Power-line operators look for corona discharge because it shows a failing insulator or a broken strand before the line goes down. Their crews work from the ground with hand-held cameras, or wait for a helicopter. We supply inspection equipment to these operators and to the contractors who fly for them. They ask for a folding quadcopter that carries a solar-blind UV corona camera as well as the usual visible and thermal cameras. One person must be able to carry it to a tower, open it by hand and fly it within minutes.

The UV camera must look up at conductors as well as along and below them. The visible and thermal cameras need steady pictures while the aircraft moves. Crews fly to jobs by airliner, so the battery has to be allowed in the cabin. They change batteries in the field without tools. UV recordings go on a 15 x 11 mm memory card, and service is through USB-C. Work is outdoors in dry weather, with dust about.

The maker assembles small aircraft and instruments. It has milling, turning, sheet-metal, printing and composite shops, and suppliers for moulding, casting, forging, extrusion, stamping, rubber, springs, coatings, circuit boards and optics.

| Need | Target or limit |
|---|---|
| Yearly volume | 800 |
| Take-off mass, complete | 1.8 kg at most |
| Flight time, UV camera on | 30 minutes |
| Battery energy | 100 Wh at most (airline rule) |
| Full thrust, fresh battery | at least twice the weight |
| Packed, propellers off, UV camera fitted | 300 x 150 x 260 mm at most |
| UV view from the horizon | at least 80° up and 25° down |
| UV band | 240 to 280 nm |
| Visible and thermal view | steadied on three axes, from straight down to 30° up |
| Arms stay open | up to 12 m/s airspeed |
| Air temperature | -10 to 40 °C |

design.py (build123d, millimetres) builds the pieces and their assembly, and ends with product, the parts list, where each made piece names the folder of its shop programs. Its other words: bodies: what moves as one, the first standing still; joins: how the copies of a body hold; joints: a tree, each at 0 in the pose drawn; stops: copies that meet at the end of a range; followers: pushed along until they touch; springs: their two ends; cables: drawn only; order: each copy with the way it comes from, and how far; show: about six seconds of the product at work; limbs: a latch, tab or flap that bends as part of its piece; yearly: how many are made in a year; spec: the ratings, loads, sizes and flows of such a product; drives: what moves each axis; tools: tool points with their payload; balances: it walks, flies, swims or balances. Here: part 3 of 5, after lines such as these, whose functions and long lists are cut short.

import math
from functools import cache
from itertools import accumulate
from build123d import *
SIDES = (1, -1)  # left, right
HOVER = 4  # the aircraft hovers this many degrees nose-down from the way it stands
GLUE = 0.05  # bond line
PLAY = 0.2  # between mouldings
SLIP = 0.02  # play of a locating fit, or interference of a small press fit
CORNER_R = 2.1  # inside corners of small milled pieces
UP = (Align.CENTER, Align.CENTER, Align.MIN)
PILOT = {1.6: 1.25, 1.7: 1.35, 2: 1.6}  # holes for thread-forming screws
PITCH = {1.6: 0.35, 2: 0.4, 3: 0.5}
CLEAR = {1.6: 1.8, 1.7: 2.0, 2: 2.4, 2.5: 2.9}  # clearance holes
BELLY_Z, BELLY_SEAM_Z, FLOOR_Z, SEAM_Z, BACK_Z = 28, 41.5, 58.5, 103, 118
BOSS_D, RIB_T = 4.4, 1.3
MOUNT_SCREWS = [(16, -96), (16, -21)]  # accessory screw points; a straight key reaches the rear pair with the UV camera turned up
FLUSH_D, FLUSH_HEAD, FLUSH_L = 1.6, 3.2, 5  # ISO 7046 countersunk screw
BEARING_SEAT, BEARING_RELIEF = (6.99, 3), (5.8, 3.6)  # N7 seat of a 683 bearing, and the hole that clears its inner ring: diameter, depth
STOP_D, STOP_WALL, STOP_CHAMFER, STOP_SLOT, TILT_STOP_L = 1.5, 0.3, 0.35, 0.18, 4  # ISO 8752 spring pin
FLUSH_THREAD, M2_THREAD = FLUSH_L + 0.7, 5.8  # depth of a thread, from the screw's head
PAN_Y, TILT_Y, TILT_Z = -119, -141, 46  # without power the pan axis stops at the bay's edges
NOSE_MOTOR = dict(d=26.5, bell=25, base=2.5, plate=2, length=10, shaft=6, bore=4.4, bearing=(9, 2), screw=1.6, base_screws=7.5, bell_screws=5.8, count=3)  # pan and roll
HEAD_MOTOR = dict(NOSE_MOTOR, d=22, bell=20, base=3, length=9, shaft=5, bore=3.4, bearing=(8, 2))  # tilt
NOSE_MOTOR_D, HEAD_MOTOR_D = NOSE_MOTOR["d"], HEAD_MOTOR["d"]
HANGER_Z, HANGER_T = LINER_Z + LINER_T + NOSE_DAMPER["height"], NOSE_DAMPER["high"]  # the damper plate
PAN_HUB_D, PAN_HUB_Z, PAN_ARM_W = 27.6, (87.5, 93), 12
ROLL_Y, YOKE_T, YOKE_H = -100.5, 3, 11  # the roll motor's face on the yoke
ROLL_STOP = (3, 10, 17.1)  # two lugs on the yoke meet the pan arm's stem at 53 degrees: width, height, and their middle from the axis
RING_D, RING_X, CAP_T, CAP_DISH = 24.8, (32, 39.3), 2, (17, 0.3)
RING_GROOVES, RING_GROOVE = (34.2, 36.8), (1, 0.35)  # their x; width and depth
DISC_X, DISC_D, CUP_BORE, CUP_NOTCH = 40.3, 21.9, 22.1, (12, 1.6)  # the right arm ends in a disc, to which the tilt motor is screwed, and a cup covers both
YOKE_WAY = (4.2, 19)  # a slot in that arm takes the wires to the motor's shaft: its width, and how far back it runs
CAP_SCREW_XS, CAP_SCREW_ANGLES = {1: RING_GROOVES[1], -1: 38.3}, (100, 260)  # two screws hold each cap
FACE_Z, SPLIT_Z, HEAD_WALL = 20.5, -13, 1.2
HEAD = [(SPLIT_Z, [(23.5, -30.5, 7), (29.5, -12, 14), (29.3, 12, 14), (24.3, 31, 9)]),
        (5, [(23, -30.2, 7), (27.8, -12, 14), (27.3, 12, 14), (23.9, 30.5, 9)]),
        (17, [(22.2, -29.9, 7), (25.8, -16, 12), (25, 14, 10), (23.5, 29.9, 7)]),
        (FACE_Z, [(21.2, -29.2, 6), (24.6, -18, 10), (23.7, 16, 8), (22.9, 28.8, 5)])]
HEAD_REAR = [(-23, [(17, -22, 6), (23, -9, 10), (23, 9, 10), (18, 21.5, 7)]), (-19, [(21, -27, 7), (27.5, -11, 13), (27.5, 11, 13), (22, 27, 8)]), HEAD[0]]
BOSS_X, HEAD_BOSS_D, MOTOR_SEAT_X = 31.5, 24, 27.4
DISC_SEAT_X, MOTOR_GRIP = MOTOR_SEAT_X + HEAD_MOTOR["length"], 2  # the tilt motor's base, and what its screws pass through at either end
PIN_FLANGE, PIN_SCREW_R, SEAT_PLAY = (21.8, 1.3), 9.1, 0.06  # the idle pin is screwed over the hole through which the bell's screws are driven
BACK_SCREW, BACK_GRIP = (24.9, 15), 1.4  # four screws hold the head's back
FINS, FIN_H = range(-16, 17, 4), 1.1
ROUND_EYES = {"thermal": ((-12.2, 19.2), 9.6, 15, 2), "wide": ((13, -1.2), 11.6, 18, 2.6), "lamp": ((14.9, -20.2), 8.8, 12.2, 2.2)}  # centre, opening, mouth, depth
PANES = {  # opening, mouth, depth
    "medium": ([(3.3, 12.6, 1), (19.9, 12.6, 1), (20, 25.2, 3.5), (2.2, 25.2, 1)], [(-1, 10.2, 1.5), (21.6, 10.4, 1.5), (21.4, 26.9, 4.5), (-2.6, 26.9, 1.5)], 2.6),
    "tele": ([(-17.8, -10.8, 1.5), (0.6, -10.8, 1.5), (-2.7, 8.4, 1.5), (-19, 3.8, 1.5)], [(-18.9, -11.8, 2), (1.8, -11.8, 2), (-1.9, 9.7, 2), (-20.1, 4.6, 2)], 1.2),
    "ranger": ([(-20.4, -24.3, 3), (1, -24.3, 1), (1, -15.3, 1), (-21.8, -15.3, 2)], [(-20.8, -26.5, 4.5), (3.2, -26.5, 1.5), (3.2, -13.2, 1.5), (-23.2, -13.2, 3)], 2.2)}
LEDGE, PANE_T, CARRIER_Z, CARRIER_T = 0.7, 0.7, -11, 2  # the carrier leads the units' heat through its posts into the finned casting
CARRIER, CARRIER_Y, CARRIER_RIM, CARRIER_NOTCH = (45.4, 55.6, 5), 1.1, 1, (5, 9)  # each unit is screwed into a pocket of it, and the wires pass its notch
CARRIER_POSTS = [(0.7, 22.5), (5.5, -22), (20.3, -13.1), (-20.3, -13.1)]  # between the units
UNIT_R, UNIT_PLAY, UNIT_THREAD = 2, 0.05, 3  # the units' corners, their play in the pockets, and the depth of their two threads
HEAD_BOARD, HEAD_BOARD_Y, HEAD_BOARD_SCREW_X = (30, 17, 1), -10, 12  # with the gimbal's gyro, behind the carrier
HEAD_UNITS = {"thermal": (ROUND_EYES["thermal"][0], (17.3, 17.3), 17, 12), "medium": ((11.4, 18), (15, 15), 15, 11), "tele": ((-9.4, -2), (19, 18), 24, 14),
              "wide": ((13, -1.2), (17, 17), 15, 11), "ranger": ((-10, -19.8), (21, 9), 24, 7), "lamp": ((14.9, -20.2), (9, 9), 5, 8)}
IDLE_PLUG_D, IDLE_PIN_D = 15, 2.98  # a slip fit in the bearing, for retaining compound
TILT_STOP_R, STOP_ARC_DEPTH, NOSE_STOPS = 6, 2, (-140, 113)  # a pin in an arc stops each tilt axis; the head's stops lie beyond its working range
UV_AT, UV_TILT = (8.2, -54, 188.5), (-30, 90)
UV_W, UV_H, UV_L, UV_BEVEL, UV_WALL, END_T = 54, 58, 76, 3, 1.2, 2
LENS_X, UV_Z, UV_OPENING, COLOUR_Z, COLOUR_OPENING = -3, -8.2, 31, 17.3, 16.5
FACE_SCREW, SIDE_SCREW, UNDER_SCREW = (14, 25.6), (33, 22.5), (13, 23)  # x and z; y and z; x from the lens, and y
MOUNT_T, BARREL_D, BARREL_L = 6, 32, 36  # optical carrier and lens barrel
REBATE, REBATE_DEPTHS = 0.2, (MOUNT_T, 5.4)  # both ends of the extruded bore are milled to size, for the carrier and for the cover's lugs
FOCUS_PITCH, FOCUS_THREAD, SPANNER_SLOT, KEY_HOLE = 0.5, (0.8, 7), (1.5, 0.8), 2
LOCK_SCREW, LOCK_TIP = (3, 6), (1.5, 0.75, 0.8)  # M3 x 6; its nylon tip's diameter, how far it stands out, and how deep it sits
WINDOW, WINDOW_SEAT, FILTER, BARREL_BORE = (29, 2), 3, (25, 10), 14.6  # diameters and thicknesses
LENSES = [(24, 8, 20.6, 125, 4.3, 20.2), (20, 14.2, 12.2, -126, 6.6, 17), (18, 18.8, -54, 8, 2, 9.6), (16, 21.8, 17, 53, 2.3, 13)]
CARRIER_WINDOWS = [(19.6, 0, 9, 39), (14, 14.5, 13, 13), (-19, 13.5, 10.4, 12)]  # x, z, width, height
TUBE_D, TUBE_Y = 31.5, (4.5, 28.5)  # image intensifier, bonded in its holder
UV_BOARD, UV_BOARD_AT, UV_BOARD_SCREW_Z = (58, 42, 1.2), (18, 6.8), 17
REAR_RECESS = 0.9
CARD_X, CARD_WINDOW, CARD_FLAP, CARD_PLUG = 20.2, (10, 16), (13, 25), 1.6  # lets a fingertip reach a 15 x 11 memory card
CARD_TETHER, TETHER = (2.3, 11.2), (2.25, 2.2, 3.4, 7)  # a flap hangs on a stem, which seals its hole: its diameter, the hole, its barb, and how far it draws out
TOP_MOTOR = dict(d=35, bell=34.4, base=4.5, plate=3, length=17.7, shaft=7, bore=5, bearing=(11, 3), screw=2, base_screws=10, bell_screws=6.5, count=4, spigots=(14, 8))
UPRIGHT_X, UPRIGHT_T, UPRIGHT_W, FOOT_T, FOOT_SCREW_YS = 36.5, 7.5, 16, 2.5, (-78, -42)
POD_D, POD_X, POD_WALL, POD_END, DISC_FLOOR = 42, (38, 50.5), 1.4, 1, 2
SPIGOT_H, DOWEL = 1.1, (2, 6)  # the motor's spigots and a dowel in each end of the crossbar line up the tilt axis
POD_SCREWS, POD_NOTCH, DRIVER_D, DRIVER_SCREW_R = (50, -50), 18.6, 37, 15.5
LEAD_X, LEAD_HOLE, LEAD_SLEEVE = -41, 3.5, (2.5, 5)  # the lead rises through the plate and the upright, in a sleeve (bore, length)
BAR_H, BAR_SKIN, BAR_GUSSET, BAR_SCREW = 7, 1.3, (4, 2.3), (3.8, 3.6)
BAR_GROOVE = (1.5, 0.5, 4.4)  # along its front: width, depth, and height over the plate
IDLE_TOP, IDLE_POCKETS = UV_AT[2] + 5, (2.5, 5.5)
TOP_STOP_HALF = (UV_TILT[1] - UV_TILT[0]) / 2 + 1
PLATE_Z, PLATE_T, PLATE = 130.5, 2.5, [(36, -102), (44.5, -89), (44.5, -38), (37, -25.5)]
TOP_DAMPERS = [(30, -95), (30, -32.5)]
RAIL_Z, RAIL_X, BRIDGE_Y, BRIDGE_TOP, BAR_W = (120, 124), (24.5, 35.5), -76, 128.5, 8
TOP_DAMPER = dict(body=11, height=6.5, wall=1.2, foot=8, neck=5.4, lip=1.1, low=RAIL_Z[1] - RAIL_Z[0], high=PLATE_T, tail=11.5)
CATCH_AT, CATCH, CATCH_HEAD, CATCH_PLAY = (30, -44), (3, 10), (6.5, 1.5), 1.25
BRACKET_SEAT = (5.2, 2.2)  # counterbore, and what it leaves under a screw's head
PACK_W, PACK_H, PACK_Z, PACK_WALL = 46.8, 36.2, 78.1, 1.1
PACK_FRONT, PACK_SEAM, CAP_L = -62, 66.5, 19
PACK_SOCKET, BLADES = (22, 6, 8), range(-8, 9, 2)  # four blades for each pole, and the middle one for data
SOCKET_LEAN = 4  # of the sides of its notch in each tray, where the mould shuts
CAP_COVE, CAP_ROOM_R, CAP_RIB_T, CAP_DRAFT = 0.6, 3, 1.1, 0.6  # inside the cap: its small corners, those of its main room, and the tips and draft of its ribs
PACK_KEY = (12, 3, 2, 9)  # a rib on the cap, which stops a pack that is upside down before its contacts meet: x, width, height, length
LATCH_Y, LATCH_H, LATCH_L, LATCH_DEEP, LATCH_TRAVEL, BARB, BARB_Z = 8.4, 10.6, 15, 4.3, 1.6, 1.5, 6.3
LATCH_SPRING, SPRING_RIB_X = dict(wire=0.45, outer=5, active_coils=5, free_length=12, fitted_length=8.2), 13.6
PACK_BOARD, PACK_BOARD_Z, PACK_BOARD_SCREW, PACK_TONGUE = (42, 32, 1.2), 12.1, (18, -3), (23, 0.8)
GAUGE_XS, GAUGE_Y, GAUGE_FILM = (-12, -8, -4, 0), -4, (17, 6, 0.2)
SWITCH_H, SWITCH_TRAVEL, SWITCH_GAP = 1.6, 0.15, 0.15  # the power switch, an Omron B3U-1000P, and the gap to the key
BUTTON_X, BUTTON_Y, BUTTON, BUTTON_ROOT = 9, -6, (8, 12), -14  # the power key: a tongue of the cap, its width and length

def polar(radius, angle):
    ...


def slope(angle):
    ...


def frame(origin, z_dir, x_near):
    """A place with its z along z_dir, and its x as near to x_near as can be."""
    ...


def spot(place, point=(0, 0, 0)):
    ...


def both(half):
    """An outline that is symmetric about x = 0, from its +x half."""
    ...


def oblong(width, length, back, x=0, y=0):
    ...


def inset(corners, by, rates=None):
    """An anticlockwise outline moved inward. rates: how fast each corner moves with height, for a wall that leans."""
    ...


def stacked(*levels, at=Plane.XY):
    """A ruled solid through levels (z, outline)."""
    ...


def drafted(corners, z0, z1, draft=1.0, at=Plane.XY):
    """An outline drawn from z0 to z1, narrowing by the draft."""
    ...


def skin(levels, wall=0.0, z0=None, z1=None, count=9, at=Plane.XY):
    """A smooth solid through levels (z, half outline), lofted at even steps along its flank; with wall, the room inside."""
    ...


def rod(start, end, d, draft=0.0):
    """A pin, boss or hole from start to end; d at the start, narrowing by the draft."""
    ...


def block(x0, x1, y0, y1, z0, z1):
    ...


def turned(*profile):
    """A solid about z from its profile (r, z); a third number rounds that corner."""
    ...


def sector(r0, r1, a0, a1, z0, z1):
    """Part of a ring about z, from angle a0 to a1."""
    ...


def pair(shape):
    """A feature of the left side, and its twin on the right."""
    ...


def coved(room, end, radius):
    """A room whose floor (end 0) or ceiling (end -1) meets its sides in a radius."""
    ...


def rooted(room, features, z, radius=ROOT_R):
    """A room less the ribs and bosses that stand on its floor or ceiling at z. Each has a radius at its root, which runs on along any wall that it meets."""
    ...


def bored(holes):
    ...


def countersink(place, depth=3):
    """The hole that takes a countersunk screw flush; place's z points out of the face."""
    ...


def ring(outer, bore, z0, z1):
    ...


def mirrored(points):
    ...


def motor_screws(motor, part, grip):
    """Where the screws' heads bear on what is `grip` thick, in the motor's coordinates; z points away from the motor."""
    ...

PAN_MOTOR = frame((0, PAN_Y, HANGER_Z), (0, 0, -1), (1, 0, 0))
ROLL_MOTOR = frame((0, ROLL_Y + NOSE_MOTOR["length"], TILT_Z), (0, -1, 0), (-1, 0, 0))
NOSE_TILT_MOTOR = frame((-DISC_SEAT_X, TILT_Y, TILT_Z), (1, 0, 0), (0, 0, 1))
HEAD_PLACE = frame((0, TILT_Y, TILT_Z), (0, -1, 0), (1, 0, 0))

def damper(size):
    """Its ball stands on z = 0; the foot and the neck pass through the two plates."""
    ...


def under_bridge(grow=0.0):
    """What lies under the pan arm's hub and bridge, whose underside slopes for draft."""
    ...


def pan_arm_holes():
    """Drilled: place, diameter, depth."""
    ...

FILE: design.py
def make_pan_arm(drilled=True):
    low, top = PAN_HUB_Z
    seat, base = HANGER_Z - NOSE_MOTOR["length"], ROLL_Y + NOSE_MOTOR["length"]
    front, back, half = base - 3, base + 5, PAN_ARM_W / 2
    with BuildPart() as arm:
        add(rod((0, PAN_Y, low - 1), (0, PAN_Y, top), PAN_HUB_D))
        add(drafted([(half, PAN_Y, 0.1), (half - 0.9, back - 0.5, 2), (0.9 - half, back - 0.5, 2), (-half, PAN_Y, 0.1)], low - 2.5, top - 0.5, 0))
        add(under_bridge(), mode=Mode.SUBTRACT)
        add(stacked((-front - 1, oblong(PAN_ARM_W - 1.4, low - TILT_Z, 0.5, 0, (low + TILT_Z) / 2 + 1)), (-back + 0.5, oblong(PAN_ARM_W - 1.9, low - TILT_Z, 0.5, 0, (low + TILT_Z) / 2 + 1)), at=Plane.XZ))
        add(drafted([(back + 0.5, low - 5.7, 0.1), (back + 2, top + 1, 0.1), (back - 8.5, top + 1, 0.1)], -PAN_ARM_W, PAN_ARM_W, 0, at=Plane.YZ), mode=Mode.SUBTRACT)  # passes the shell's screw tabs
        add(rod((0, front, TILT_Z), (0, back, TILT_Z), NOSE_MOTOR_D + 3.4, 2))
        add(rod((0, front, TILT_Z), (0, base, TILT_Z), NOSE_MOTOR_D + 0.4, 3), mode=Mode.SUBTRACT)
        add(rod((0, back, TILT_Z), (0, base + 2, TILT_Z), NOSE_MOTOR_D - 2, 4), mode=Mode.SUBTRACT)
        add(drafted(oblong(5, low - TILT_Z - 2, 1, 0, (low + TILT_Z) / 2 + 5), -back - 0.1, -base - 2, 5, at=Plane.XZ), mode=Mode.SUBTRACT)  # cable way
        bell = NOSE_MOTOR["bell"] / 2
        add(Pos(0, PAN_Y) * Rot(0, 0, -70) * turned((0, low - 2), (2.6, low - 2), (2.3, seat), (bell + 0.05, seat), (bell + 0.2, top + 0.5), (0, top + 0.5)), mode=Mode.SUBTRACT)
        add([PAN_MOTOR * place * rod((0, 0, 0), (0, 0, 4), 3.6, -5) for place in motor_screws(NOSE_MOTOR, "bell", 2)], mode=Mode.SUBTRACT)
        if drilled:
            add(bored(pan_arm_holes()), mode=Mode.SUBTRACT)
    return arm.part


def yoke_band():
    """The right arm flares, to pass behind the tilt motor."""
    outer = [(38.3, TILT_Y + 9, 0.1), (38.3, -114, 9), (24, ROLL_Y - 0.4, 8)]
    inner = [(22.8, ROLL_Y - 0.4 - YOKE_T, 7), (35, -115.4, 8), (34, TILT_Y + 9, 0.1)]
    flare = [(0.2 - DISC_X, TILT_Y + 7, 0.1), (-DISC_SEAT_X - 0.7, TILT_Y + 7, 0.1)]
    return [*outer, *((-x, y, r) for x, y, r in reversed(outer[1:])), *flare, *((-x, y, r) for x, y, r in reversed(inner[:-1])), *inner]


def cap_screws(side):
    """z points out of the ring or the cup."""
    return [frame((side * CAP_SCREW_XS[side], TILT_Y + y, TILT_Z + z), (0, y, z), (1, 0, 0)) for y, z in (polar(RING_D / 2, angle) for angle in CAP_SCREW_ANGLES)]


def tilt_screws(part):
    return [NOSE_TILT_MOTOR * place for place in motor_screws(HEAD_MOTOR, part, MOTOR_GRIP)]


def yoke_holes():
    """Drilled: place, diameter, depth."""
    screws = [*(ROLL_MOTOR * place for place in motor_screws(NOSE_MOTOR, "bell", 2)), *tilt_screws("base")]
    return [*((place, CLEAR[1.6], 3) for place in screws), (frame((0, ROLL_Y, TILT_Z), (0, 1, 0), (1, 0, 0)), 5, 5)]


def cast_bore():
    """The left ring's bore before it is reamed."""
    return rod((RING_X[1], TILT_Y, TILT_Z), (RING_X[0] - 1, TILT_Y, TILT_Z), HEAD_MOTOR_D - 0.5, 3)


def yoke_way(grow=0.0):
    width, back = YOKE_WAY
    return drafted(oblong(back + width / 2 + 2 * grow, width + 2 * grow, 1.9, TILT_Y + (back - width / 2) / 2, TILT_Z), -DISC_SEAT_X + 2, -DISC_X - 1, -1, at=Plane.YZ)


def make_roll_yoke(drilled=True):
    (inside, outside), r, (groove, deep) = RING_X, RING_D / 2, RING_GROOVE
    with BuildPart() as yoke:
        add([drafted(yoke_band(), TILT_Z, TILT_Z + way_up * YOKE_H / 2, 3) for way_up in SIDES])
        width, height, x = ROLL_STOP
        lug = oblong(width, NOSE_MOTOR["length"] + 2, 1, x, ROLL_Y + NOSE_MOTOR["length"] / 2 - 1)
        add([twin for way_up in SIDES for twin in pair(drafted(lug, TILT_Z, TILT_Z + way_up * height / 2, 3))])
        hoop = turned((0, inside - 0.5), (r, inside - 0.5), *(p for x in RING_GROOVES for p in ((r, x - groove / 2), (r - deep, x), (r, x + groove / 2))), (r, outside), (0, outside))
        add(frame((0, TILT_Y, TILT_Z), (1, 0, 0), (0, 1, 0)) * hoop)
        add([drafted(oblong(2 * inside - 0.1, RING_D + 4, 1, 0, TILT_Y), TILT_Z, TILT_Z + way_up * (r + 1), -1) for way_up in SIDES], mode=Mode.SUBTRACT)  # draft on the ring's inner face
        add(NOSE_TILT_MOTOR * turned((0, DISC_SEAT_X - DISC_X), (DISC_D / 2, DISC_SEAT_X - DISC_X), (DISC_D / 2, -0.4), (DISC_D / 2 - 1, 0.2), (0, 0.6)))
        add(frame((0, ROLL_Y, TILT_Z), (0, -1, 0), (1, 0, 0)) * turned((0, 0), (10.5, 0), (10.5, YOKE_T - 0.1), (0, YOKE_T + 0.5)))
        wells = [*(ROLL_MOTOR * place for place in motor_screws(NOSE_MOTOR, "bell", 2)), *tilt_screws("base")]
        add([*(place * rod((0, 0, 0), (0, 0, 4), 3.6, -5) for place in wells), yoke_way()], mode=Mode.SUBTRACT)
        if drilled:  # the motor's seat is faced through the ring, in line with its bore
            add([rod((0, TILT_Y, TILT_Z), (50, TILT_Y, TILT_Z), HEAD_MOTOR_D), rod((-DISC_SEAT_X, TILT_Y, TILT_Z), (0, TILT_Y, TILT_Z), HEAD_MOTOR_D - 0.5)], mode=Mode.SUBTRACT)
            add([*bored(yoke_holes()), *map(countersink, cap_screws(1)), *tapped(cap_screws(-1), FLUSH_D, FLUSH_THREAD)], mode=Mode.SUBTRACT)
        else:
            add(cast_bore(), mode=Mode.SUBTRACT)
    return yoke.part


def cap_place(side):
    """z = 0 on the ring's outer face."""
    return frame((side * RING_X[1], TILT_Y, TILT_Z), (side, 0, 0), (0, 1, 0))


def cap_face():
    """A cap's profile outside the ring."""
    dish, depth = CAP_DISH
    return (RING_D / 2, CAP_T - 0.6), (RING_D / 2 - 0.6, CAP_T), (dish / 2, CAP_T), (dish / 2, CAP_T - depth), (0, CAP_T - depth)


def cup_notch():
    """Seen along the motor cap's x, from inside its wall."""
    (width, corner), (inside, outside) = CUP_NOTCH, RING_X
    with BuildSketch(Plane.YZ.offset(CUP_BORE / 2 - 2.2), mode=Mode.PRIVATE) as notch:
        with Locations((0, DISC_X - outside)):
            RectangleRounded(width, DISC_X - inside + 2, corner, align=(Align.CENTER, Align.MAX))
    return notch.sketch


def make_motor_cap(milled=True):
    """A cup, notched for the yoke's arm, that looks like the left ring with its cap; its grooves are square"""
    (inside, outside), r, bore, (width, deep) = RING_X, RING_D / 2, CUP_BORE / 2, RING_GROOVE
    floor, rim = DISC_X - outside, inside - outside
    grooves = [(radius, x - outside + end * width / 2) for x in RING_GROOVES for radius, end in ((r, -1), (r - deep, -1), (r - deep, 1), (r, 1))]
    with BuildPart() as cap:
        add(turned((0, floor), (bore, floor), (bore, rim + 0.3), (bore + 0.3, rim), (r, rim), *grooves, *cap_face()))
        if milled:
            extrude(cup_notch(), amount=r, mode=Mode.SUBTRACT)
            add([countersink(cap_place(-1).inverse() * place) for place in cap_screws(-1)], mode=Mode.SUBTRACT)
    return cap.part


def stop_arc(start, end):
    """The way of a tilt axis's stop pin, up from z = 0; its ends are round."""
    ends = [Vector(*polar(TILT_STOP_R, angle), 0) for angle in (start, end)]
    return sector(TILT_STOP_R - 1, TILT_STOP_R + 1, start, end, 0, STOP_ARC_DEPTH).fuse(*(rod(at, at + Vector(0, 0, STOP_ARC_DEPTH), 2) for at in ends))


def make_bearing_cap(milled=True):
    """The ring's screws clock its stop arc."""
    r, low, (outside, width), (relief, depth) = HEAD_MOTOR_D / 2 - SLIP, BOSS_X + 1.2 - RING_X[1], BEARING_SEAT, BEARING_RELIEF
    seat = [(0, low + depth), (relief / 2, low + depth), (relief / 2, low + width), (outside / 2, low + width), (outside / 2, low + 0.3), (outside / 2 + 0.3, low)]
    with BuildPart() as cap:
        add(turned(*seat, (r - 0.3, low), (r, low + 0.3), (r, 0), (RING_D / 2, 0), *cap_face()))
        if milled:
            add(Pos(0, 0, low) * stop_arc(-NOSE_STOPS[1], -NOSE_STOPS[0]), mode=Mode.SUBTRACT)
            add(tapped([cap_place(1).inverse() * place for place in cap_screws(1)], FLUSH_D, FLUSH_THREAD), mode=Mode.SUBTRACT)
    return cap.part


def idle_hub(*base):
    """On its base, the pin for a 683 bearing, and the stop pin's hole. The bearing finds its own place along the pin."""
    with BuildPart() as hub:
        add(turned(*base, (2.1, 0.7), (2.1, 1), (IDLE_PIN_D / 2, 1), (IDLE_PIN_D / 2, 3.9), (IDLE_PIN_D / 2 - 0.3, 4.2), (0, 4.2)))
        add(rod((TILT_STOP_R, 0, -2), (TILT_STOP_R, 0, 2), STOP_D), mode=Mode.SUBTRACT)
    return hub.part


def pin_screws():
    """In the head pin's coordinates; they stand unevenly, so that its stop pin can only lie one way."""
    return [Pos(*polar(PIN_SCREW_R, angle)) for angle in CAP_SCREW_ANGLES]


def make_head_pin(drilled=True):
    """Its flange lies flush in the head's boss, below z = 0."""
    (d, thick), boss = PIN_FLANGE, TILT_STOP_R + 1.3
    with BuildPart() as pin:
        add(idle_hub((0, -thick), (d / 2 - 0.3, -thick), (d / 2, 0.3 - thick), (d / 2, 0), (boss, 0), (boss, 0.7)))
        if drilled:
            add([countersink(place) & block(-d, d, -d, d, -3, 0) for place in pin_screws()], mode=Mode.SUBTRACT)
    return pin.part


def window_seat(name):
    return FACE_Z - (ROUND_EYES.get(name) or PANES[name])[-1] - LEDGE


def funnel(name, grow=0.0, room=False):
    """A window's recess in the face; room: the seat behind it; grow: the wall round both."""
    seat = window_seat(name)
    if name in ROUND_EYES:
        (x, y), opening, mouth, depth = ROUND_EYES[name]
        if grow:
            return turned((0, seat - PANE_T), (opening / 2 + 0.6 + grow, seat - PANE_T), (max(mouth / 2, opening / 2 + 0.7) + grow, FACE_Z - 0.5), (0, FACE_Z - 0.5)).translate((x, y, 0))
        if room:
            return rod((x, y, seat), (x, y, seat - 3), opening + 1.2)
        return turned((0, seat - 0.1), (opening / 2, seat - 0.1), (opening / 2, FACE_Z - depth), (mouth / 2, FACE_Z), (mouth / 2, FACE_Z + 1), (0, FACE_Z + 1)).translate((x, y, 0))
    opening, mouth, depth = PANES[name]
    if grow:
        return stacked((seat - PANE_T, inset(opening, -0.6 - grow)), (FACE_Z - 0.5, inset(mouth, -grow)))
    if room:
        return drafted(inset(opening, -0.6), seat, seat - 3, 0)
    return stacked((seat - 0.1, opening), (FACE_Z - depth, opening), (FACE_Z, mouth), (FACE_Z + 1, mouth))


def head_room(wall=HEAD_WALL):
    return skin(HEAD, wall, SPLIT_Z - 1, FACE_Z - wall, count=7)


def back_screws():
    """z points backward, from the head's seat."""
    x, y = BACK_SCREW
    return [frame((i * x, j * y, SPLIT_Z - BACK_GRIP), (0, 0, -1), (1, 0, 0)) for i in SIDES for j in SIDES]


def head_holes():
    """Drilled through the tilt motor's seat, for the wires and the bell's screws: place, diameter, depth."""
    screws = [HEAD_PLACE.inverse() * place * Pos(0, 0, -MOTOR_GRIP) * Rot(180, 0, 0) for place in tilt_screws("bell")]
    return [(frame((-MOTOR_SEAT_X, 0, 0), (-1, 0, 0), (0, 1, 0)), 4.5, 3), *((place, CLEAR[1.6], 3) for place in screws)]


def pin_threads():
    return [HEAD_PLACE.inverse() * HEAD_PIN_PLACE * place for place in pin_screws()]


def head_seats(stock=0.0):
    """The pockets for the motor's bell and for the pin's flange, which are milled in line; stock: what the casting leaves in them."""
    (d, thick), draft = PIN_FLANGE, 1.5 * bool(stock)
    return [rod((side * (BOSS_X + 1), 0, 0), (side * (floor + stock), 0, 0), across + SEAT_PLAY - 2 * stock, draft) for side, across, floor in ((-1, HEAD_MOTOR["bell"], MOTOR_SEAT_X), (1, d, BOSS_X - thick))]

def make_head_shell(drilled=True):
    windows = [*ROUND_EYES, *PANES]
    with BuildPart() as shell:
        add(skin(HEAD, count=7))
        add(rod((-BOSS_X, 0, 0), (BOSS_X, 0, 0), HEAD_BOSS_D))
        for x in FINS:
            for low, high in ((HEAD[0][1][3][1] - 1.5, HEAD[0][1][3][1] + FIN_H), (HEAD[0][1][0][1] + 1.5, HEAD[0][1][0][1] - FIN_H / 2)):
                add(stacked((SPLIT_Z, oblong(2.6, abs(high - low), 1, x, (low + high) / 2)), (FACE_Z - 9, oblong(2, abs(high - low), 0.8, x, (low + high) / 2 - math.copysign(0.6, high)))))
        add(head_room(), mode=Mode.SUBTRACT)
        add(drafted(oblong(7, HEAD_BOSS_D - 2, 0.5, MOTOR_GRIP - MOTOR_SEAT_X - 3.1), 16, SPLIT_Z + 1.5, 0.6) & skin(HEAD, 0.6, SPLIT_Z, 17, count=5))  # backs the motor's seat
        add([rod(spot(place, (0, 0, -BACK_GRIP)), spot(place, (0, 0, SPLIT_Z - BACK_GRIP - FACE_Z)), 3.4, -1) & skin(HEAD, 0.6, SPLIT_Z, FACE_Z - 0.6, count=5) for place in back_screws()])
        walls = [funnel(name, 0.9) for name in windows]
        add(walls[0].fuse(*walls[1:]) & skin(HEAD, 0.6, FACE_Z - 9, FACE_Z - 0.6, count=4))
        add([funnel(name, room=True) for name in windows], mode=Mode.SUBTRACT)
        add([funnel(name) for name in windows], mode=Mode.SUBTRACT)
        add(head_seats(0 if drilled else 0.3), mode=Mode.SUBTRACT)
        if drilled:
            add(rod((BOSS_X, 0, 0), (MOTOR_GRIP - MOTOR_SEAT_X, 0, 0), IDLE_PLUG_D), mode=Mode.SUBTRACT)  # the driver's way, which ends in a spot face for the bell's screws
            add([*tapped(back_screws(), 1.6, 4.7), *bored(head_holes()), *plain_holes(pin_threads(), FLUSH_D, FLUSH_L + 1)], mode=Mode.SUBTRACT)
    return shell.part


def head_rear_room(wall=HEAD_WALL):
    return skin(HEAD_REAR, wall, HEAD_REAR[0][0] + wall, SPLIT_Z + 1, count=5)


def carrier_screws():
    return [Pos(x, y, CARRIER_Z + CARRIER_RIM) for x, y in CARRIER_POSTS]


def back_wells(grow=0.0):
    return [place * rod((0, 0, -grow), (0, 0, 12), 3.6 + 2 * grow, -2) for place in back_screws()]


def make_head_back(drilled=True):
    rear = HEAD_REAR[0][0]
    with BuildPart() as back:
        add(skin(HEAD_REAR, count=5))
        add(head_rear_room(), mode=Mode.SUBTRACT)
        posts = [rod((x, y, CARRIER_Z - CARRIER_T), (x, y, rear), BOSS_D, -2) for x, y in CARRIER_POSTS]
        posts += [place * rod((0, 0, -BACK_GRIP), (0, 0, 9), 5.6, -2) for place in back_screws()]
        add([post & skin(HEAD_REAR, 0.6, rear + 0.6, SPLIT_Z + 1.2, count=5) for post in posts])
        add(back_wells(), mode=Mode.SUBTRACT)
        if drilled:
            add([*tapped(carrier_screws(), 2, M2_THREAD + 1), *plain_holes(back_screws(), CLEAR[1.6], 2)], mode=Mode.SUBTRACT)
    return back.part


def head_board_screws():
    return mirrored([(HEAD_BOARD_SCREW_X, HEAD_BOARD_Y)])


def unit_screws(name):
    """From behind the carrier, into two corners of a unit's back."""
    (x, y), (width, height), *_ = HEAD_UNITS[name]
    return [Pos(x + side * (width / 2 - UNIT_R), y + side * (height / 2 - UNIT_R), CARRIER_Z - CARRIER_T) * Rot(180, 0, 0) for side in SIDES]


def unit_seat(name):
    """The floor of a unit's pocket in the carrier."""
    centre, (width, height), *_ = HEAD_UNITS[name]
    with BuildSketch(Plane.XY.offset(CARRIER_Z), mode=Mode.PRIVATE) as seat:
        with Locations(centre):
            RectangleRounded(width + UNIT_PLAY, height + UNIT_PLAY, UNIT_R - 0.2)
    return seat.sketch


def make_head_carrier():
    """All six pockets are milled in one set-up, so that the units look the same way."""
    top = CARRIER_Z + CARRIER_RIM
    with BuildPart() as plate:
        with BuildSketch(Plane.XY.offset(top)):
            with Locations((0, CARRIER_Y)):
                RectangleRounded(*CARRIER)
            with Locations((-CARRIER[0] / 2, 0)):
                RectangleRounded(*CARRIER_NOTCH, CORNER_R, mode=Mode.SUBTRACT)
            with Locations(*(centre for centre, *_ in HEAD_UNITS.values())):
                SlotOverall(4.6, 3.2, mode=Mode.SUBTRACT)  # for each unit's lead
        extrude(amount=-CARRIER_RIM - CARRIER_T)
        for name in HEAD_UNITS:
            extrude(unit_seat(name), amount=CARRIER_RIM, mode=Mode.SUBTRACT)
        add([*plain_holes(carrier_screws(), 2.2, 4), *plain_holes([Pos(x, y, top) for x, y in head_board_screws()], 2, 4)], mode=Mode.SUBTRACT)
        add(plain_holes([place for name in HEAD_UNITS for place in unit_screws(name)], CLEAR[1.6], CARRIER_T), mode=Mode.SUBTRACT)
    return plate.part


def make_pane(name):
    top = window_seat(name) - 0.02
    if name in ROUND_EYES:
        (x, y), opening, *_ = ROUND_EYES[name]
        return rod((x, y, top), (x, y, top - PANE_T), opening + 1)
    return drafted(inset(PANES[name][0], -0.5), top, top - PANE_T, 0)


def make_head_unit(name):
    (x, y), (width, height), length, barrel = HEAD_UNITS[name]
    front = window_seat(name) - PANE_T - 0.4
    with BuildPart() as unit:
        with BuildSketch(Plane.XY.offset(CARRIER_Z)):
            with Locations((x, y)):
                RectangleRounded(width, height, UNIT_R)
        extrude(amount=length)
        add(plain_holes(unit_screws(name), 1.6, CARRIER_T + UNIT_THREAD), mode=Mode.SUBTRACT)
        for dx in (-5.5, 5.5) if name == "ranger" else (0,):
            add(turned((0, CARRIER_Z + length - 1), (barrel / 2, CARRIER_Z + length - 1), (barrel / 2, front, 0.4), (0.36 * barrel, front), (0.3 * barrel, front - 1.2), (0, front - 0.4)).translate((x + dx, y, 0)))
    return unit.part


# ---------------------------------------------------------------- UV camera and its tilt mount

UV_PLACE = Pos(*UV_AT) * Rot(-HOVER, 0, 0)
UV_AXIS = frame((0, *UV_AT[1:]), (-1, 0, 0), (0, 1, 0))  # z toward the pod, x back, y down
TOP_MOTOR_PLACE = frame((-UPRIGHT_X, *UV_AT[1:]), (1, 0, 0), (0, 1, 0))
TOP_BELL_PLACE = TOP_MOTOR_PLACE * Rot(0, 0, -HOVER)
FRONT_Y, PLATE_TOP = -UV_L / 2 + END_T, PLATE_Z + PLATE_T


def bevelled(less=0.0):
    """The housing's section (x, z), moved inward by less."""
    x, z, cut = UV_W / 2 - less, UV_H / 2 - less, UV_BEVEL - less * (2 - math.sqrt(2))
    return [(x - cut, -z), (x, cut - z), (x, z - cut), (x - cut, z), (cut - x, z), (-x, z - cut), (-x, cut - z), (cut - x, -z)]


def rebate(less=0.0):
    """The milled ends of the housing's bore (x, z), moved inward by less."""
    with BuildSketch(mode=Mode.PRIVATE) as bore:
        Polygon(*bevelled(UV_WALL - REBATE + less), align=None)
        fillet(bore.vertices(), CORNER_R)
    return bore.sketch


def across(y):
    """A sketch plane (x, z) at y; extruding goes forward."""
    return Plane.XZ.offset(-y)


def face_screws():
    return [frame((i * FACE_SCREW[0], -UV_L / 2, j * FACE_SCREW[1]), (0, -1, 0), (1, 0, 0)) for i in SIDES for j in SIDES]


def flank_screws(end):
    return [frame((i * UV_W / 2, end * SIDE_SCREW[0], j * SIDE_SCREW[1]), (i, 0, 0), (0, 1, 0)) for i in SIDES for j in SIDES]


def under_screws():
    return [frame((LENS_X + i * UNDER_SCREW[0], UNDER_SCREW[1], -UV_H / 2), (0, 0, -1), (1, 0, 0)) for i in SIDES]


def lock_screw():
    """Where the focus lock's tip meets the barrel; z points out."""
    return frame((LENS_X - BARREL_D / 2, FRONT_Y + MOUNT_T / 2, UV_Z), (-1, 0, 0), (0, 1, 0))


def on_flank(place):
    """The same place, moved out along its z to the housing's flank."""
    return place * Pos(0, 0, UV_W / 2 - abs(spot(place).X))


def plain_holes(places, d, depth):
    return bored((place, d, depth) for place in places)


def tapped(places, d, depth):
    """Blind threads; the tap drill runs on two pitches, and ends in its point."""
    core, end = (d - PITCH[d]) / 2, depth + 2 * PITCH[d]
    return [place * turned((0, 0), (d / 2, 0), (d / 2, -depth), (core, -depth), (core, -end), (0, -end - core * slope(31))) for place in places]


def bell_screws():
    return [UV_PLACE.inverse() * TOP_BELL_PLACE * place for place in motor_screws(TOP_MOTOR, "bell", UV_WALL)]


def make_camera_housing():
    with BuildPart() as housing:
        with BuildSketch(across(-FRONT_Y)):
            Polygon(*bevelled(), align=None)
            Polygon(*bevelled(UV_WALL), align=None, mode=Mode.SUBTRACT)
        extrude(amount=-2 * FRONT_Y)
        for end, depth in zip((-1, 1), REBATE_DEPTHS):
            with BuildSketch(across(-end * FRONT_Y)):
                add(rebate())
            extrude(amount=end * depth, mode=Mode.SUBTRACT)
        add([countersink(place) for place in (*flank_screws(-1), *flank_screws(1), *under_screws())], mode=Mode.SUBTRACT)
        add([rod((0, 0, 0), (UV_W, 0, 0), IDLE_PLUG_D + 0.1), rod((0, 0, 0), (-UV_W, 0, 0), TOP_MOTOR["spigots"][1] + SLIP)], mode=Mode.SUBTRACT)
        add([*plain_holes(bell_screws(), CLEAR[2], 2), *plain_holes([on_flank(lock_screw())], KEY_HOLE, 2)], mode=Mode.SUBTRACT)
    return housing.part


def make_front_plate():
    with BuildPart() as plate:
        with BuildSketch(across(FRONT_Y)):
            Polygon(*bevelled(), align=None)
            with Locations((LENS_X, UV_Z)):
                Circle(UV_OPENING / 2, mode=Mode.SUBTRACT)
            with Locations((LENS_X, COLOUR_Z)):
                Circle(COLOUR_OPENING / 2, mode=Mode.SUBTRACT)
        extrude(amount=END_T)
        add([countersink(place) for place in face_screws()], mode=Mode.SUBTRACT)
    return plate.part


def make_optical_carrier():
    with BuildPart() as carrier:
        with BuildSketch(across(FRONT_Y + MOUNT_T)):
            add(rebate(0.03))
            with Locations((LENS_X, UV_Z)):
                Circle(BARREL_D / 2, mode=Mode.SUBTRACT)  # threaded M32 x 0.5
            with Locations((LENS_X, COLOUR_Z)):
                Circle(COLOUR_OPENING / 2 + 0.3, mode=Mode.SUBTRACT)
            for x, z, w, h in CARRIER_WINDOWS:
                with Locations((x, z)):
                    RectangleRounded(w, h, 2.6, mode=Mode.SUBTRACT)
        extrude(amount=MOUNT_T)
        add([*plain_holes(face_screws(), FLUSH_D, END_T + MOUNT_T), *tapped(flank_screws(-1), FLUSH_D, FLUSH_THREAD), *plain_holes([on_flank(lock_screw())], LOCK_SCREW[0], 10)], mode=Mode.SUBTRACT)
    return carrier.part


def uv_board_screws():
    return [frame((UV_BOARD_AT[0] + UV_BOARD[2], UNDER_SCREW[1], j * UV_BOARD_SCREW_Z), (1, 0, 0), (0, 1, 0)) for j in SIDES]


def make_tube_clamp():
    floor, post = UV_WALL - UV_H / 2, UV_BOARD_AT[0]
    with BuildPart() as clamp:
        with BuildSketch(across(UNDER_SCREW[1] + 2.5)) as plan:
            Polygon((-20.6, floor), (post, floor), (post, 20.5), (post - 6, 20.5), (post - 6, 9.4), (-11, 9.4), (-20.6, -0.2), align=None)
            fillet(plan.vertices(), 2.6)
            with Locations((LENS_X, UV_Z)):
                Circle(TUBE_D / 2 + GLUE, mode=Mode.SUBTRACT)
        extrude(amount=5)
        add([*tapped(under_screws(), FLUSH_D, FLUSH_THREAD), *plain_holes(uv_board_screws()[:1], 2, 8), *tapped(uv_board_screws()[1:], 2, M2_THREAD + 1)], mode=Mode.SUBTRACT)
    return clamp.part


def make_rear_cover():
    with BuildPart() as cover:
        with BuildSketch(across(UV_L / 2)):
            Polygon(*bevelled(), align=None)
        extrude(amount=END_T)
        with BuildSketch(across(-FRONT_Y)):
            add(rebate(0.05))
            Rectangle(UV_W - 2 * UV_WALL - 11, UV_H, mode=Mode.SUBTRACT)
            Rectangle(UV_W, 2 * SIDE_SCREW[1] - 4.4, mode=Mode.SUBTRACT)
        extrude(amount=5.2)
        with BuildSketch(across(-FRONT_Y)):
            with Locations((-2, 0)):
                RectangleRounded(32, 50, 4)
        extrude(amount=-REAR_RECESS, mode=Mode.SUBTRACT)
        with BuildSketch(across(UV_L / 2)):
            with Locations((CARD_X, 0)):
                RectangleRounded(*CARD_WINDOW, 3.1)
                with Locations(CARD_TETHER):
                    Circle(TETHER[1] / 2)
        extrude(amount=END_T, mode=Mode.SUBTRACT)
        add(plain_holes(flank_screws(1), FLUSH_D, 8), mode=Mode.SUBTRACT)
    return cover.part


def make_card_flap():
    """A hollow plug for the card's window, with a fin to pull at one end and a tether at the other; z = 0 on the cover's outer face, y down."""
    (width, height), (x, z) = CARD_WINDOW, CARD_TETHER
    with BuildPart() as flap:
        with BuildSketch():
            with Locations((0, -1.5)):
                RectangleRounded(*CARD_FLAP, 2)
        extrude(amount=1)
        with BuildSketch():
            RectangleRounded(width + 0.4, height + 0.4, 3.3)
            RectangleRounded(width - 2.4, height - 2.4, 1.9, mode=Mode.SUBTRACT)
        extrude(amount=-CARD_PLUG)
        add(drafted(oblong(width - 2, 1.4, 0.5, 0, height / 2 + 1.5), 0.5, 3, 2))
        add(Pos(x, -z, 0) * tether(END_T))
    return flap.part


BARREL_PLACE = UV_PLACE * frame((LENS_X, FRONT_Y, UV_Z), (0, 1, 0), (1, 0, 0))  # z runs back from the front plate


def make_lens_barrel(slotted=True):
    """Its largest diameter is the focus thread, M32 x 0.5."""
    (mouth, end), r, (width, depth) = FOCUS_THREAD, BARREL_D / 2, SPANNER_SLOT
    seats = [(WINDOW[0], WINDOW_SEAT), *(lens[:2] for lens in LENSES)]
    bores = [*((d / 2 + GLUE, z) for d, z in seats), (BARREL_BORE / 2, BARREL_L - FILTER[1]), (FILTER[0] / 2 + GLUE, BARREL_L)]
    inside = [corner for (_, start), (radius, stop) in zip([(0, mouth), *bores], bores) for corner in ((radius, start), (radius, stop))]
    with BuildPart() as barrel:
        add(turned(*inside, (13.6, BARREL_L), (13.6, end), (r - 0.3, end), (r, end - 0.3), (r, mouth + 0.3), (r - 0.3, mouth)))
        if slotted:
            add(block(-r, r, -width / 2, width / 2, mouth, mouth + depth), mode=Mode.SUBTRACT)
    return barrel.part


def make_lock_screw():
    (d, length), (tip, out, deep) = LOCK_SCREW, LOCK_TIP
    with BuildPart() as screw:
        add(turned((0, out + deep), (tip / 2, out + deep), (tip / 2, out), (d / 2 - 0.3, out), (d / 2, out + 0.3), (d / 2, length - 0.3), (d / 2 - 0.3, length), (0, length)))
        with BuildSketch(Plane.XY.offset(length)):
            RegularPolygon(0.75, 6, major_radius=False)
        extrude(amount=-1.8, mode=Mode.SUBTRACT)
    return screw.part


def make_lock_tip():
    tip, out, deep = LOCK_TIP
    return ring(tip, 0, 0, out + deep)


def sag(radius, d):
    return radius - math.copysign(math.sqrt(radius ** 2 - d * d / 4), radius)


def make_lens(d, front, back, thick, clear):
    """Its land lies on z = 0, and its front looks toward -z."""
    rear = -sag(back, clear)
    with BuildPart() as lens:
        with BuildSketch(Plane.XZ):
            with BuildLine():
                Line((0, rear - thick), (0, rear))
                ThreePointArc((0, rear), (clear / 4, rear + sag(back, clear / 2)), (clear / 2, 0))
                Polyline((clear / 2, 0), (d / 2, 0), (d / 2, rear - thick + sag(front, d)))
                ThreePointArc((d / 2, rear - thick + sag(front, d)), (d / 4, rear - thick + sag(front, d / 2)), (0, rear - thick))
            make_face()
        revolve(axis=Axis.Z)
    return lens.part


def make_colour_module():
    """z runs back from the front plate."""
    r = COLOUR_OPENING / 2 + 0.25
    with BuildPart() as module:
        add(turned((0, 2.2), (4, 2.8), (4.6, 2), (r - 1.5, 2), (r - 1.5, 1.3), (r, 1.3), (r, MOUNT_T), (7, MOUNT_T), (7, 20), (0, 20)))
        with Locations((0, -1, 20)):
            Box(18, 17, 4, align=UP)
    return module.part


def make_readout():
    with BuildPart() as readout:
        Cone(9, 5, 4, align=UP)
        with Locations((0, 0, 4)):
            Box(22, 22, 3, align=UP)
    return readout.part


def make_idle_hub():
    """A plug in the housing's wall, below z = 0, and its flange."""
    r = IDLE_PLUG_D / 2
    return idle_hub((0, -1.2), (r - 0.3, -1.2), (r, -0.9), (r, 0), (UPRIGHT_W / 2, 0), (UPRIGHT_W / 2, 0.7))


def upright_side(top):
    """An upright's leg and feet seen from the side (y, z)."""
    front, back = UV_AT[1] - UPRIGHT_W / 2, UV_AT[1] + UPRIGHT_W / 2
    toe, heel, foot = FOOT_SCREW_YS[0] - 3, FOOT_SCREW_YS[1] + 3.2, PLATE_TOP + FOOT_T
    with BuildSketch() as side:
        Polygon((toe, PLATE_TOP), (heel, PLATE_TOP), (heel, foot), (back, foot), (back, top), (front, top), (front, foot), (toe, foot), align=None)
        fillet([v for v in side.vertices() if abs(v.Y - foot) < 0.01 and front - 1 < v.X < back + 1], CORNER_R)
    return side.sketch


def foot_screws(side):
    """The motor upright's disc overhangs its heel, so that screw comes from below."""
    toe, heel = (Pos(side * (UPRIGHT_X + UPRIGHT_T / 2), y, PLATE_TOP + FOOT_T) for y in FOOT_SCREW_YS)
    return [toe, heel if side > 0 else heel * Pos(0, 0, -FOOT_T - PLATE_T) * Rot(180, 0, 0)]


def bar_dowel(side):
    """z points out of the crossbar's end."""
    return frame((side * UPRIGHT_X, UV_AT[1], PLATE_TOP + BAR_SCREW[1]), (side, 0, 0), (0, 1, 0))


def bar_screws(side):
    return [frame((side * (UPRIGHT_X + UPRIGHT_T - IDLE_POCKETS[1]), UV_AT[1] + j * BAR_SCREW[0], PLATE_TOP + BAR_SCREW[1]), (side, 0, 0), (0, 1, 0)) for j in SIDES]


def make_idle_upright():
    top, (_, y, z) = IDLE_TOP, UV_AT
    with BuildPart() as upright:
        with BuildSketch(Plane.YZ.offset(UPRIGHT_X)):
            add(upright_side(top))
        extrude(amount=UPRIGHT_T)
        with BuildSketch(Plane.YZ.offset(UPRIGHT_X + UPRIGHT_T)):
            with Locations((y, (PLATE_TOP + top) / 2 - 0.3)):
                RectangleRounded(UPRIGHT_W - 3, top - PLATE_TOP - 3, CORNER_R)
        extrude(amount=-IDLE_POCKETS[0], mode=Mode.SUBTRACT)
        with BuildSketch(Plane.YZ.offset(UPRIGHT_X + UPRIGHT_T)):
            with Locations((y, (PLATE_TOP + z - 9) / 2 + 0.6)):
                RectangleRounded(UPRIGHT_W - 3, z - 9 - PLATE_TOP - 1.2, CORNER_R)
        extrude(amount=-IDLE_POCKETS[1], mode=Mode.SUBTRACT)
        add([rod((UPRIGHT_X, y, z), (UPRIGHT_X + depth, y, z), d) for d, depth in (BEARING_SEAT, BEARING_RELIEF)], mode=Mode.SUBTRACT)
        add(rod((UPRIGHT_X, y, z), (UPRIGHT_X + 1, y, z), BEARING_SEAT[0] + 0.6, 45), mode=Mode.SUBTRACT)  # lead-in
        add(bar_dowel(1) * rod((0, 0, 0), (0, 0, 3), DOWEL[0] + SLIP), mode=Mode.SUBTRACT)
        add(frame((UPRIGHT_X, y, z), (1, 0, 0), (0, 1, 0)) * stop_arc(-90 - TOP_STOP_HALF, -90 + TOP_STOP_HALF), mode=Mode.SUBTRACT)
        add(plain_holes([*foot_screws(1), *bar_screws(1)], CLEAR[2], 3), mode=Mode.SUBTRACT)
    return upright.part


def pod_screws():
    return [frame((-POD_X[0] - 3.2, UV_AT[1] + y, UV_AT[2] + z), (0, y, z), (1, 0, 0)) for y, z in (polar(POD_D / 2, angle) for angle in POD_SCREWS)]


def driver_screws():
    return [frame((-UPRIGHT_X - UPRIGHT_T - 1, UV_AT[1] + j * DRIVER_SCREW_R, UV_AT[2]), (-1, 0, 0), (0, 1, 0)) for j in SIDES]


def make_motor_upright():
    (_, y, z), disc, outside = UV_AT, POD_D / 2 - POD_WALL - 0.05, Plane.YZ.offset(-UPRIGHT_X - UPRIGHT_T)
    with BuildPart() as upright:
        with BuildSketch(outside) as side:
            add(upright_side(z))
            with Locations((y, z)):
                Circle(disc)
            fillet([v for v in side.vertices() if z - disc < v.Y < z - disc / 2], CORNER_R)
        extrude(amount=UPRIGHT_T)
        with BuildSketch(outside) as pocket:
            with Locations((y, z)):
                Circle(disc - 1.3)
                for angle in (0, 180, *POD_SCREWS):
                    with Locations(Pos(*polar(DRIVER_SCREW_R + 3, angle)) * Rot(0, 0, angle)):
                        SlotCenterToCenter(6, 4.6, mode=Mode.SUBTRACT)
            with Locations((y, (PLATE_TOP + z) / 2 + 0.6)):
                Rectangle(UPRIGHT_W - 3, z - PLATE_TOP - 1.2)
            fillet([v for v in pocket.vertices() if v.Y < PLATE_TOP + 2 or abs(math.hypot(v.X - y, v.Y - z) - disc + 1.3) < 0.01 and abs(v.X - y) > 8], CORNER_R)
        extrude(amount=UPRIGHT_T - DISC_FLOOR, mode=Mode.SUBTRACT)
        add([rod((-50, y, z), (0, y, z), TOP_MOTOR["spigots"][0] + SLIP), bar_dowel(-1) * rod((0, 0, 0), (0, 0, 3), DOWEL[0] + SLIP), rod((LEAD_X, y, PLATE_TOP), (LEAD_X, y, PLATE_TOP + 2), LEAD_HOLE)], mode=Mode.SUBTRACT)
        add(plain_holes([foot_screws(-1)[0], *bar_screws(-1), *(TOP_MOTOR_PLACE * place for place in motor_screws(TOP_MOTOR, "base", DISC_FLOOR))], CLEAR[2], 3), mode=Mode.SUBTRACT)
        add([*tapped(pod_screws(), FLUSH_D, FLUSH_THREAD), *plain_holes([*driver_screws(), foot_screws(-1)[1]], 2, 9)], mode=Mode.SUBTRACT)
    return upright.part


def make_pod_cover():
    """About UV_AXIS."""
    r, (inner, outer) = POD_D / 2, POD_X
    with BuildPart() as cover:
        add(turned((r - POD_WALL, inner), (r, inner, 0.8), (r, outer, 2), (0, outer), (0, outer - POD_END), (r - POD_WALL, outer - POD_END, 1)))
        add(block(-POD_NOTCH / 2, POD_NOTCH / 2, 0, POD_D, 0, UPRIGHT_X + UPRIGHT_T + PLAY), mode=Mode.SUBTRACT)
        add([countersink(UV_AXIS.inverse() * place) for place in pod_screws()], mode=Mode.SUBTRACT)
    return cover.part


def make_crossbar():
    run, rise = BAR_GUSSET
    top = PLATE_TOP + BAR_H
    with BuildPart() as bar:
        with BuildSketch(across(UV_AT[1] + UPRIGHT_W / 2)) as front:
            Polygon(*((x, z) for x, z, _ in both([(UPRIGHT_X, PLATE_TOP, 0), (UPRIGHT_X, top + rise, 0), (UPRIGHT_X - 0.5, top + rise, 0), (UPRIGHT_X - run, top, 0)])), align=None)
            fillet(front.vertices().group_by(Axis.Y)[1], 2 * CORNER_R)
        extrude(amount=UPRIGHT_W)
        with BuildSketch(Plane.XY.offset(PLATE_TOP)):
            with Locations((0, UV_AT[1])):
                RectangleRounded(2 * UPRIGHT_X - 13, UPRIGHT_W - 3, 3.2)
        extrude(amount=BAR_H - BAR_SKIN, mode=Mode.SUBTRACT)
        with Locations((0, UV_AT[1] - UPRIGHT_W / 2, PLATE_TOP + BAR_GROOVE[2])):
            Box(2 * UPRIGHT_X, 2 * BAR_GROOVE[1], BAR_GROOVE[0], mode=Mode.SUBTRACT)
        add([*tapped([*bar_screws(1), *bar_screws(-1)], 2, M2_THREAD), *plain_holes(map(bar_dowel, SIDES), DOWEL[0] - SLIP, 8)], mode=Mode.SUBTRACT)
    return bar.part


def make_base_plate():
    with BuildPart() as plate:
        with BuildSketch(Plane.XY.offset(PLATE_Z)) as plan:
            Polygon(*((x, y) for x, y, _ in both([(x, y, 0) for x, y in PLATE])), align=None)
            fillet(plan.vertices(), 2)
            for y, width, length in ((-87.5, 46, 22), (-62, 70, 22), (-38.5, 46, 18)):
                with Locations((0, y)):
                    RectangleRounded(width, length, 4, mode=Mode.SUBTRACT)
            with Locations(*mirrored(TOP_DAMPERS)):
                Circle(TOP_DAMPER["neck"] / 2, mode=Mode.SUBTRACT)
            *tapped_spots, heel = (tuple(spot(place))[:2] for side in SIDES for place in foot_screws(side))
            with Locations(*tapped_spots, *mirrored([CATCH_AT])):
                Circle(1, mode=Mode.SUBTRACT)  # tapped M2
            with Locations(heel):
                Circle(CLEAR[2] / 2, mode=Mode.SUBTRACT)
            with Locations(*((side * LEAD_X, UV_AT[1]) for side in SIDES)):
                Circle(LEAD_HOLE / 2, mode=Mode.SUBTRACT)
        extrude(amount=PLATE_T)
    return plate.part


def make_top_damper():
    return damper(TOP_DAMPER)


def make_catch_screw():
    """z = 0 on its shoulder, and the head above."""
    (d, length), (head, height) = CATCH, CATCH_HEAD
    with BuildPart() as screw:
        add(turned((0, -PLATE_T), (0.75, -PLATE_T), (1, 0.25 - PLATE_T), (1, 0), (d / 2, 0), (d / 2, length), (head / 2, length), (head / 2, length + height, 0.4), (0, length + height)))
        with BuildSketch(Plane.XY.offset(length + height)):
            RegularPolygon(0.75, 6, major_radius=False)
        extrude(amount=-1.2, mode=Mode.SUBTRACT)
    return screw.part


def catch_holes():
    """Diameter of a catch screw's hole in the rail, of its counterbore, and the counterbore's top."""
    return CATCH[0] + 2 * CATCH_PLAY, CATCH_HEAD[0] + 2, PLATE_Z - CATCH[1] + 1.5


def make_bracket():
    """Two rails for the dampers, joined by the bridge and at the back; a lug on each reaches a front screw."""
    (low, high), (inner, outer), half = RAIL_Z, RAIL_X, BAR_W / 2
    ((x, lug), (_, back)), (front, rear) = MOUNT_SCREWS, (y + reach for (_, y), reach in zip(TOP_DAMPERS, (-8.5, 5.5)))
    edge = [(inner, BRIDGE_Y - half), (inner, lug + half), (x - half, lug + half), (x - half, lug - half), (inner, front), (outer, front), (outer, rear), (x + half, back + half)]
    way_through, counterbore, seat = catch_holes()
    with BuildPart() as bracket:
        with BuildSketch(Plane.XY.offset(low)) as plan:
            Polygon(*((x, y) for x, y, _ in both([(*corner, 0) for corner in edge])), align=None)
            fillet(plan.vertices(), 3.1)
            with Locations((0, (BRIDGE_Y + back) / 2)):
                RectangleRounded(2 * inner, back - BRIDGE_Y - BAR_W, 3.1, mode=Mode.SUBTRACT)
        extrude(amount=high - low)
        with BuildSketch(Plane.XY.offset(high)):
            with Locations((0, BRIDGE_Y)):
                Rectangle(2 * inner - 7, BAR_W)
        extrude(amount=BRIDGE_TOP - high)
        with BuildSketch(Plane.XY.offset(low)):
            with Locations(*mirrored(MOUNT_SCREWS)):
                Circle(3.6)
        extrude(amount=BACK_Z - low)
        for x, y in mirrored(MOUNT_SCREWS):
            add([rod((x, y, BACK_Z), (x, y, high), CLEAR[2.5]), rod((x, y, BACK_Z + BRACKET_SEAT[1]), (x, y, high), BRACKET_SEAT[0])], mode=Mode.SUBTRACT)
        for x, y in mirrored([CATCH_AT]):
            add([rod((x, y, low), (x, y, high), way_through), rod((x, y, low), (x, y, seat), counterbore)], mode=Mode.SUBTRACT)
        add([rod((x, y, low), (x, y, high), TOP_DAMPER["foot"]) for x, y in mirrored(TOP_DAMPERS)], mode=Mode.SUBTRACT)
    return bracket.part


# ---------------------------------------------------------------- Battery

CAP_PLACE = frame((0, PACK_SEAM, PACK_Z), (0, 1, 0), (-1, 0, 0))


def tray_room(wall=0.0):
    """The lower tray, its seam at z = 0; with wall, the room in it."""
    plan, low = oblong(PACK_W, PACK_SEAM - PACK_FRONT + 10, 2.5, 0, (PACK_FRONT + PACK_SEAM) / 2 + 5), -PACK_H / 2
    return stacked((wall, inset(plan, wall)), (low + 1.5 + 0.4 * wall, inset(plan, 0.3 + wall)), (low + wall, inset(plan, 1.5 + 0.5 * wall)))


def socket_notch(grow=0.0):
    """In a tray's front wall."""
    width, _, height = PACK_SOCKET
    half, low = width / 2 + GLUE + grow, -height / 2 - GLUE - grow
    wide = half + (1 - low) * slope(SOCKET_LEAN)
    return Solid.extrude(Face(Wire.make_polygon([(x, PACK_FRONT - 1, z) for x, z in ((-half, low), (half, low), (wide, 1), (-wide, 1))])), (0, 4, 0))


def make_battery_tray():
    post = PACK_W / 2 - 4, PACK_FRONT + 2.6
    with BuildPart() as tray:
        add(tray_room())
        add([tray_room(PACK_WALL), block(-30, 30, PACK_SEAM, PACK_SEAM + 20, -30, 1)], mode=Mode.SUBTRACT)
        add(pair(rod((*post, 0.5 - PACK_H / 2), (*post, 0), 4, 0.6)))
        add(rod((*post, 0), (*post, 2), 1.9, 3))  # finds the other tray's hole
        add([rod((-post[0], post[1], 0), (-post[0], post[1], -2.6), 2), socket_notch()], mode=Mode.SUBTRACT)
    return tray.part


def cap_room(wall=0.0):
    plan = inset(oblong(PACK_W, PACK_H, 2.5), wall)
    return stacked((-wall, plan), (CAP_L - 2.5 - 0.4 * wall, inset(plan, 0.15)), (CAP_L - wall, inset(plan, 2.3 - 0.55 * wall)))


def pack_board_screws():
    return [frame((x, y, PACK_BOARD_Z), (0, 0, -1), (1, 0, 0)) for x, y in mirrored([PACK_BOARD_SCREW])]


def cap_pocket(x0, x1, y0, y1, z):
    """A pocket with round corners whose floor lies at z; it widens toward the cap's mouth."""
    return drafted(oblong(x1 - x0, y1 - y0, 0.9, (x0 + x1) / 2, (y0 + y1) / 2), z, -1, -CAP_DRAFT)


def cap_main_room():
    """For the board: all but the two corners in which the latches lie."""
    end, lean = CAP_L - PACK_WALL, (CAP_L - PACK_WALL) * slope(CAP_DRAFT)
    with BuildPart() as room:
        with BuildSketch(Plane.XY.offset(-1)):
            RectangleRounded(PACK_W - 2 * PACK_WALL, PACK_H - 2 * PACK_WALL, CAP_ROOM_R + 0.5)
        extrude(amount=end + 1, taper=CAP_DRAFT)
    x, y = SPRING_RIB_X - CAP_RIB_T - lean, LATCH_Y - LATCH_H / 2 - PLAY - CAP_RIB_T - lean
    corner = drafted(oblong(PACK_W, PACK_H, 1.5, x + PACK_W / 2, y + PACK_H / 2), -2, CAP_L, -CAP_DRAFT)
    return rooted(coved(room.part.solid(), -1, CAP_ROOM_R), pair(corner), end, CAP_COVE)


def latch_way():
    """The latch's pocket on the cap's +x side, open through the flank. Two ribs seat the spring and stop the latch, and a lip of the flank holds its lug."""
    end, guide = CAP_L - PACK_WALL, LATCH_H / 2 + PLAY
    way_out = coved(cap_pocket(SPRING_RIB_X + 0.1, PACK_W, LATCH_Y - guide, LATCH_Y + guide, end), -1, CAP_COVE)
    ribs = [drafted(oblong(3.8, 1.3, 0.4, SPRING_RIB_X + 0.4, LATCH_Y + j * (LATCH_SPRING["outer"] / 2 + 0.9)), end + 0.3, 4, CAP_DRAFT) for j in SIDES]
    return rooted(way_out, ribs, end, 0.3) - (block(SPRING_RIB_X + 5, PACK_W + 1, 0, PACK_H, LATCH_L, CAP_L) - cap_room(PACK_WALL))


def make_battery_cap():
    inside, top, end = PACK_W / 2 - PACK_WALL, PACK_H / 2 - PACK_WALL, CAP_L - PACK_WALL
    board_face, (wide, high) = PACK_BOARD_Z + PACK_BOARD[2], BUTTON
    with BuildPart() as cap:
        add(cap_room())
        add([cap_main_room(), *pair(latch_way())], mode=Mode.SUBTRACT)
        coring = cap_pocket(SPRING_RIB_X + 0.1, inside - 0.3, LATCH_Y + LATCH_H / 2 + PLAY + CAP_RIB_T + 0.3, top - 0.15, end)
        add(pair(coved(coring, -1, 0.4) & cap_room(PACK_WALL - 0.1)), mode=Mode.SUBTRACT)
        add(pair(drafted(oblong(1.1, 1.6, 0.1, SPRING_RIB_X - 0.65, top - 0.9), 1, -2.5, 1)))  # locate the cap in the trays
        add([rod(spot(place, (0, 0, PACK_BOARD_Z - end - 0.4)), spot(place, (0, 0, -PACK_BOARD[2])), 4, 1) for place in pack_board_screws()])
        add(rod((BUTTON_X, BUTTON_Y, end + 0.3), (BUTTON_X, BUTTON_Y, board_face + SWITCH_H + SWITCH_GAP), 2.4, 2))  # presses the switch
        key_x, key_w, key_h, key_l = PACK_KEY
        add(drafted(oblong(key_w, key_h + 0.7, 0.5, key_x, (PACK_H + key_h - 0.7) / 2), 0, key_l, 1))
        cuts = [place * rod((0, 0, 0), (0, 0, -5.6), PILOT[1.7]) for place in pack_board_screws()]
        cuts += [drafted(oblong(1.3, 3.5, 0.5, x, GAUGE_Y), end - 0.1, CAP_L + 1, 0) for x in GAUGE_XS]
        cuts += [drafted(oblong(wide + 2, high + 1, 1, BUTTON_X, BUTTON_ROOT + (high + 1) / 2), end - 0.1, CAP_L + 1, 0) - drafted(oblong(wide, 2 * high, 0.6, BUTTON_X, BUTTON_ROOT), end - 1, CAP_L + 2, 0)]
        add(cuts, mode=Mode.SUBTRACT)
    return cap.part


def latch_room(grow=0.0):
    return drafted(inset(oblong(LATCH_L - 2.9, LATCH_H - 2.6, 1, LATCH_L / 2), -grow), -LATCH_DEEP - 1, grow, 1)
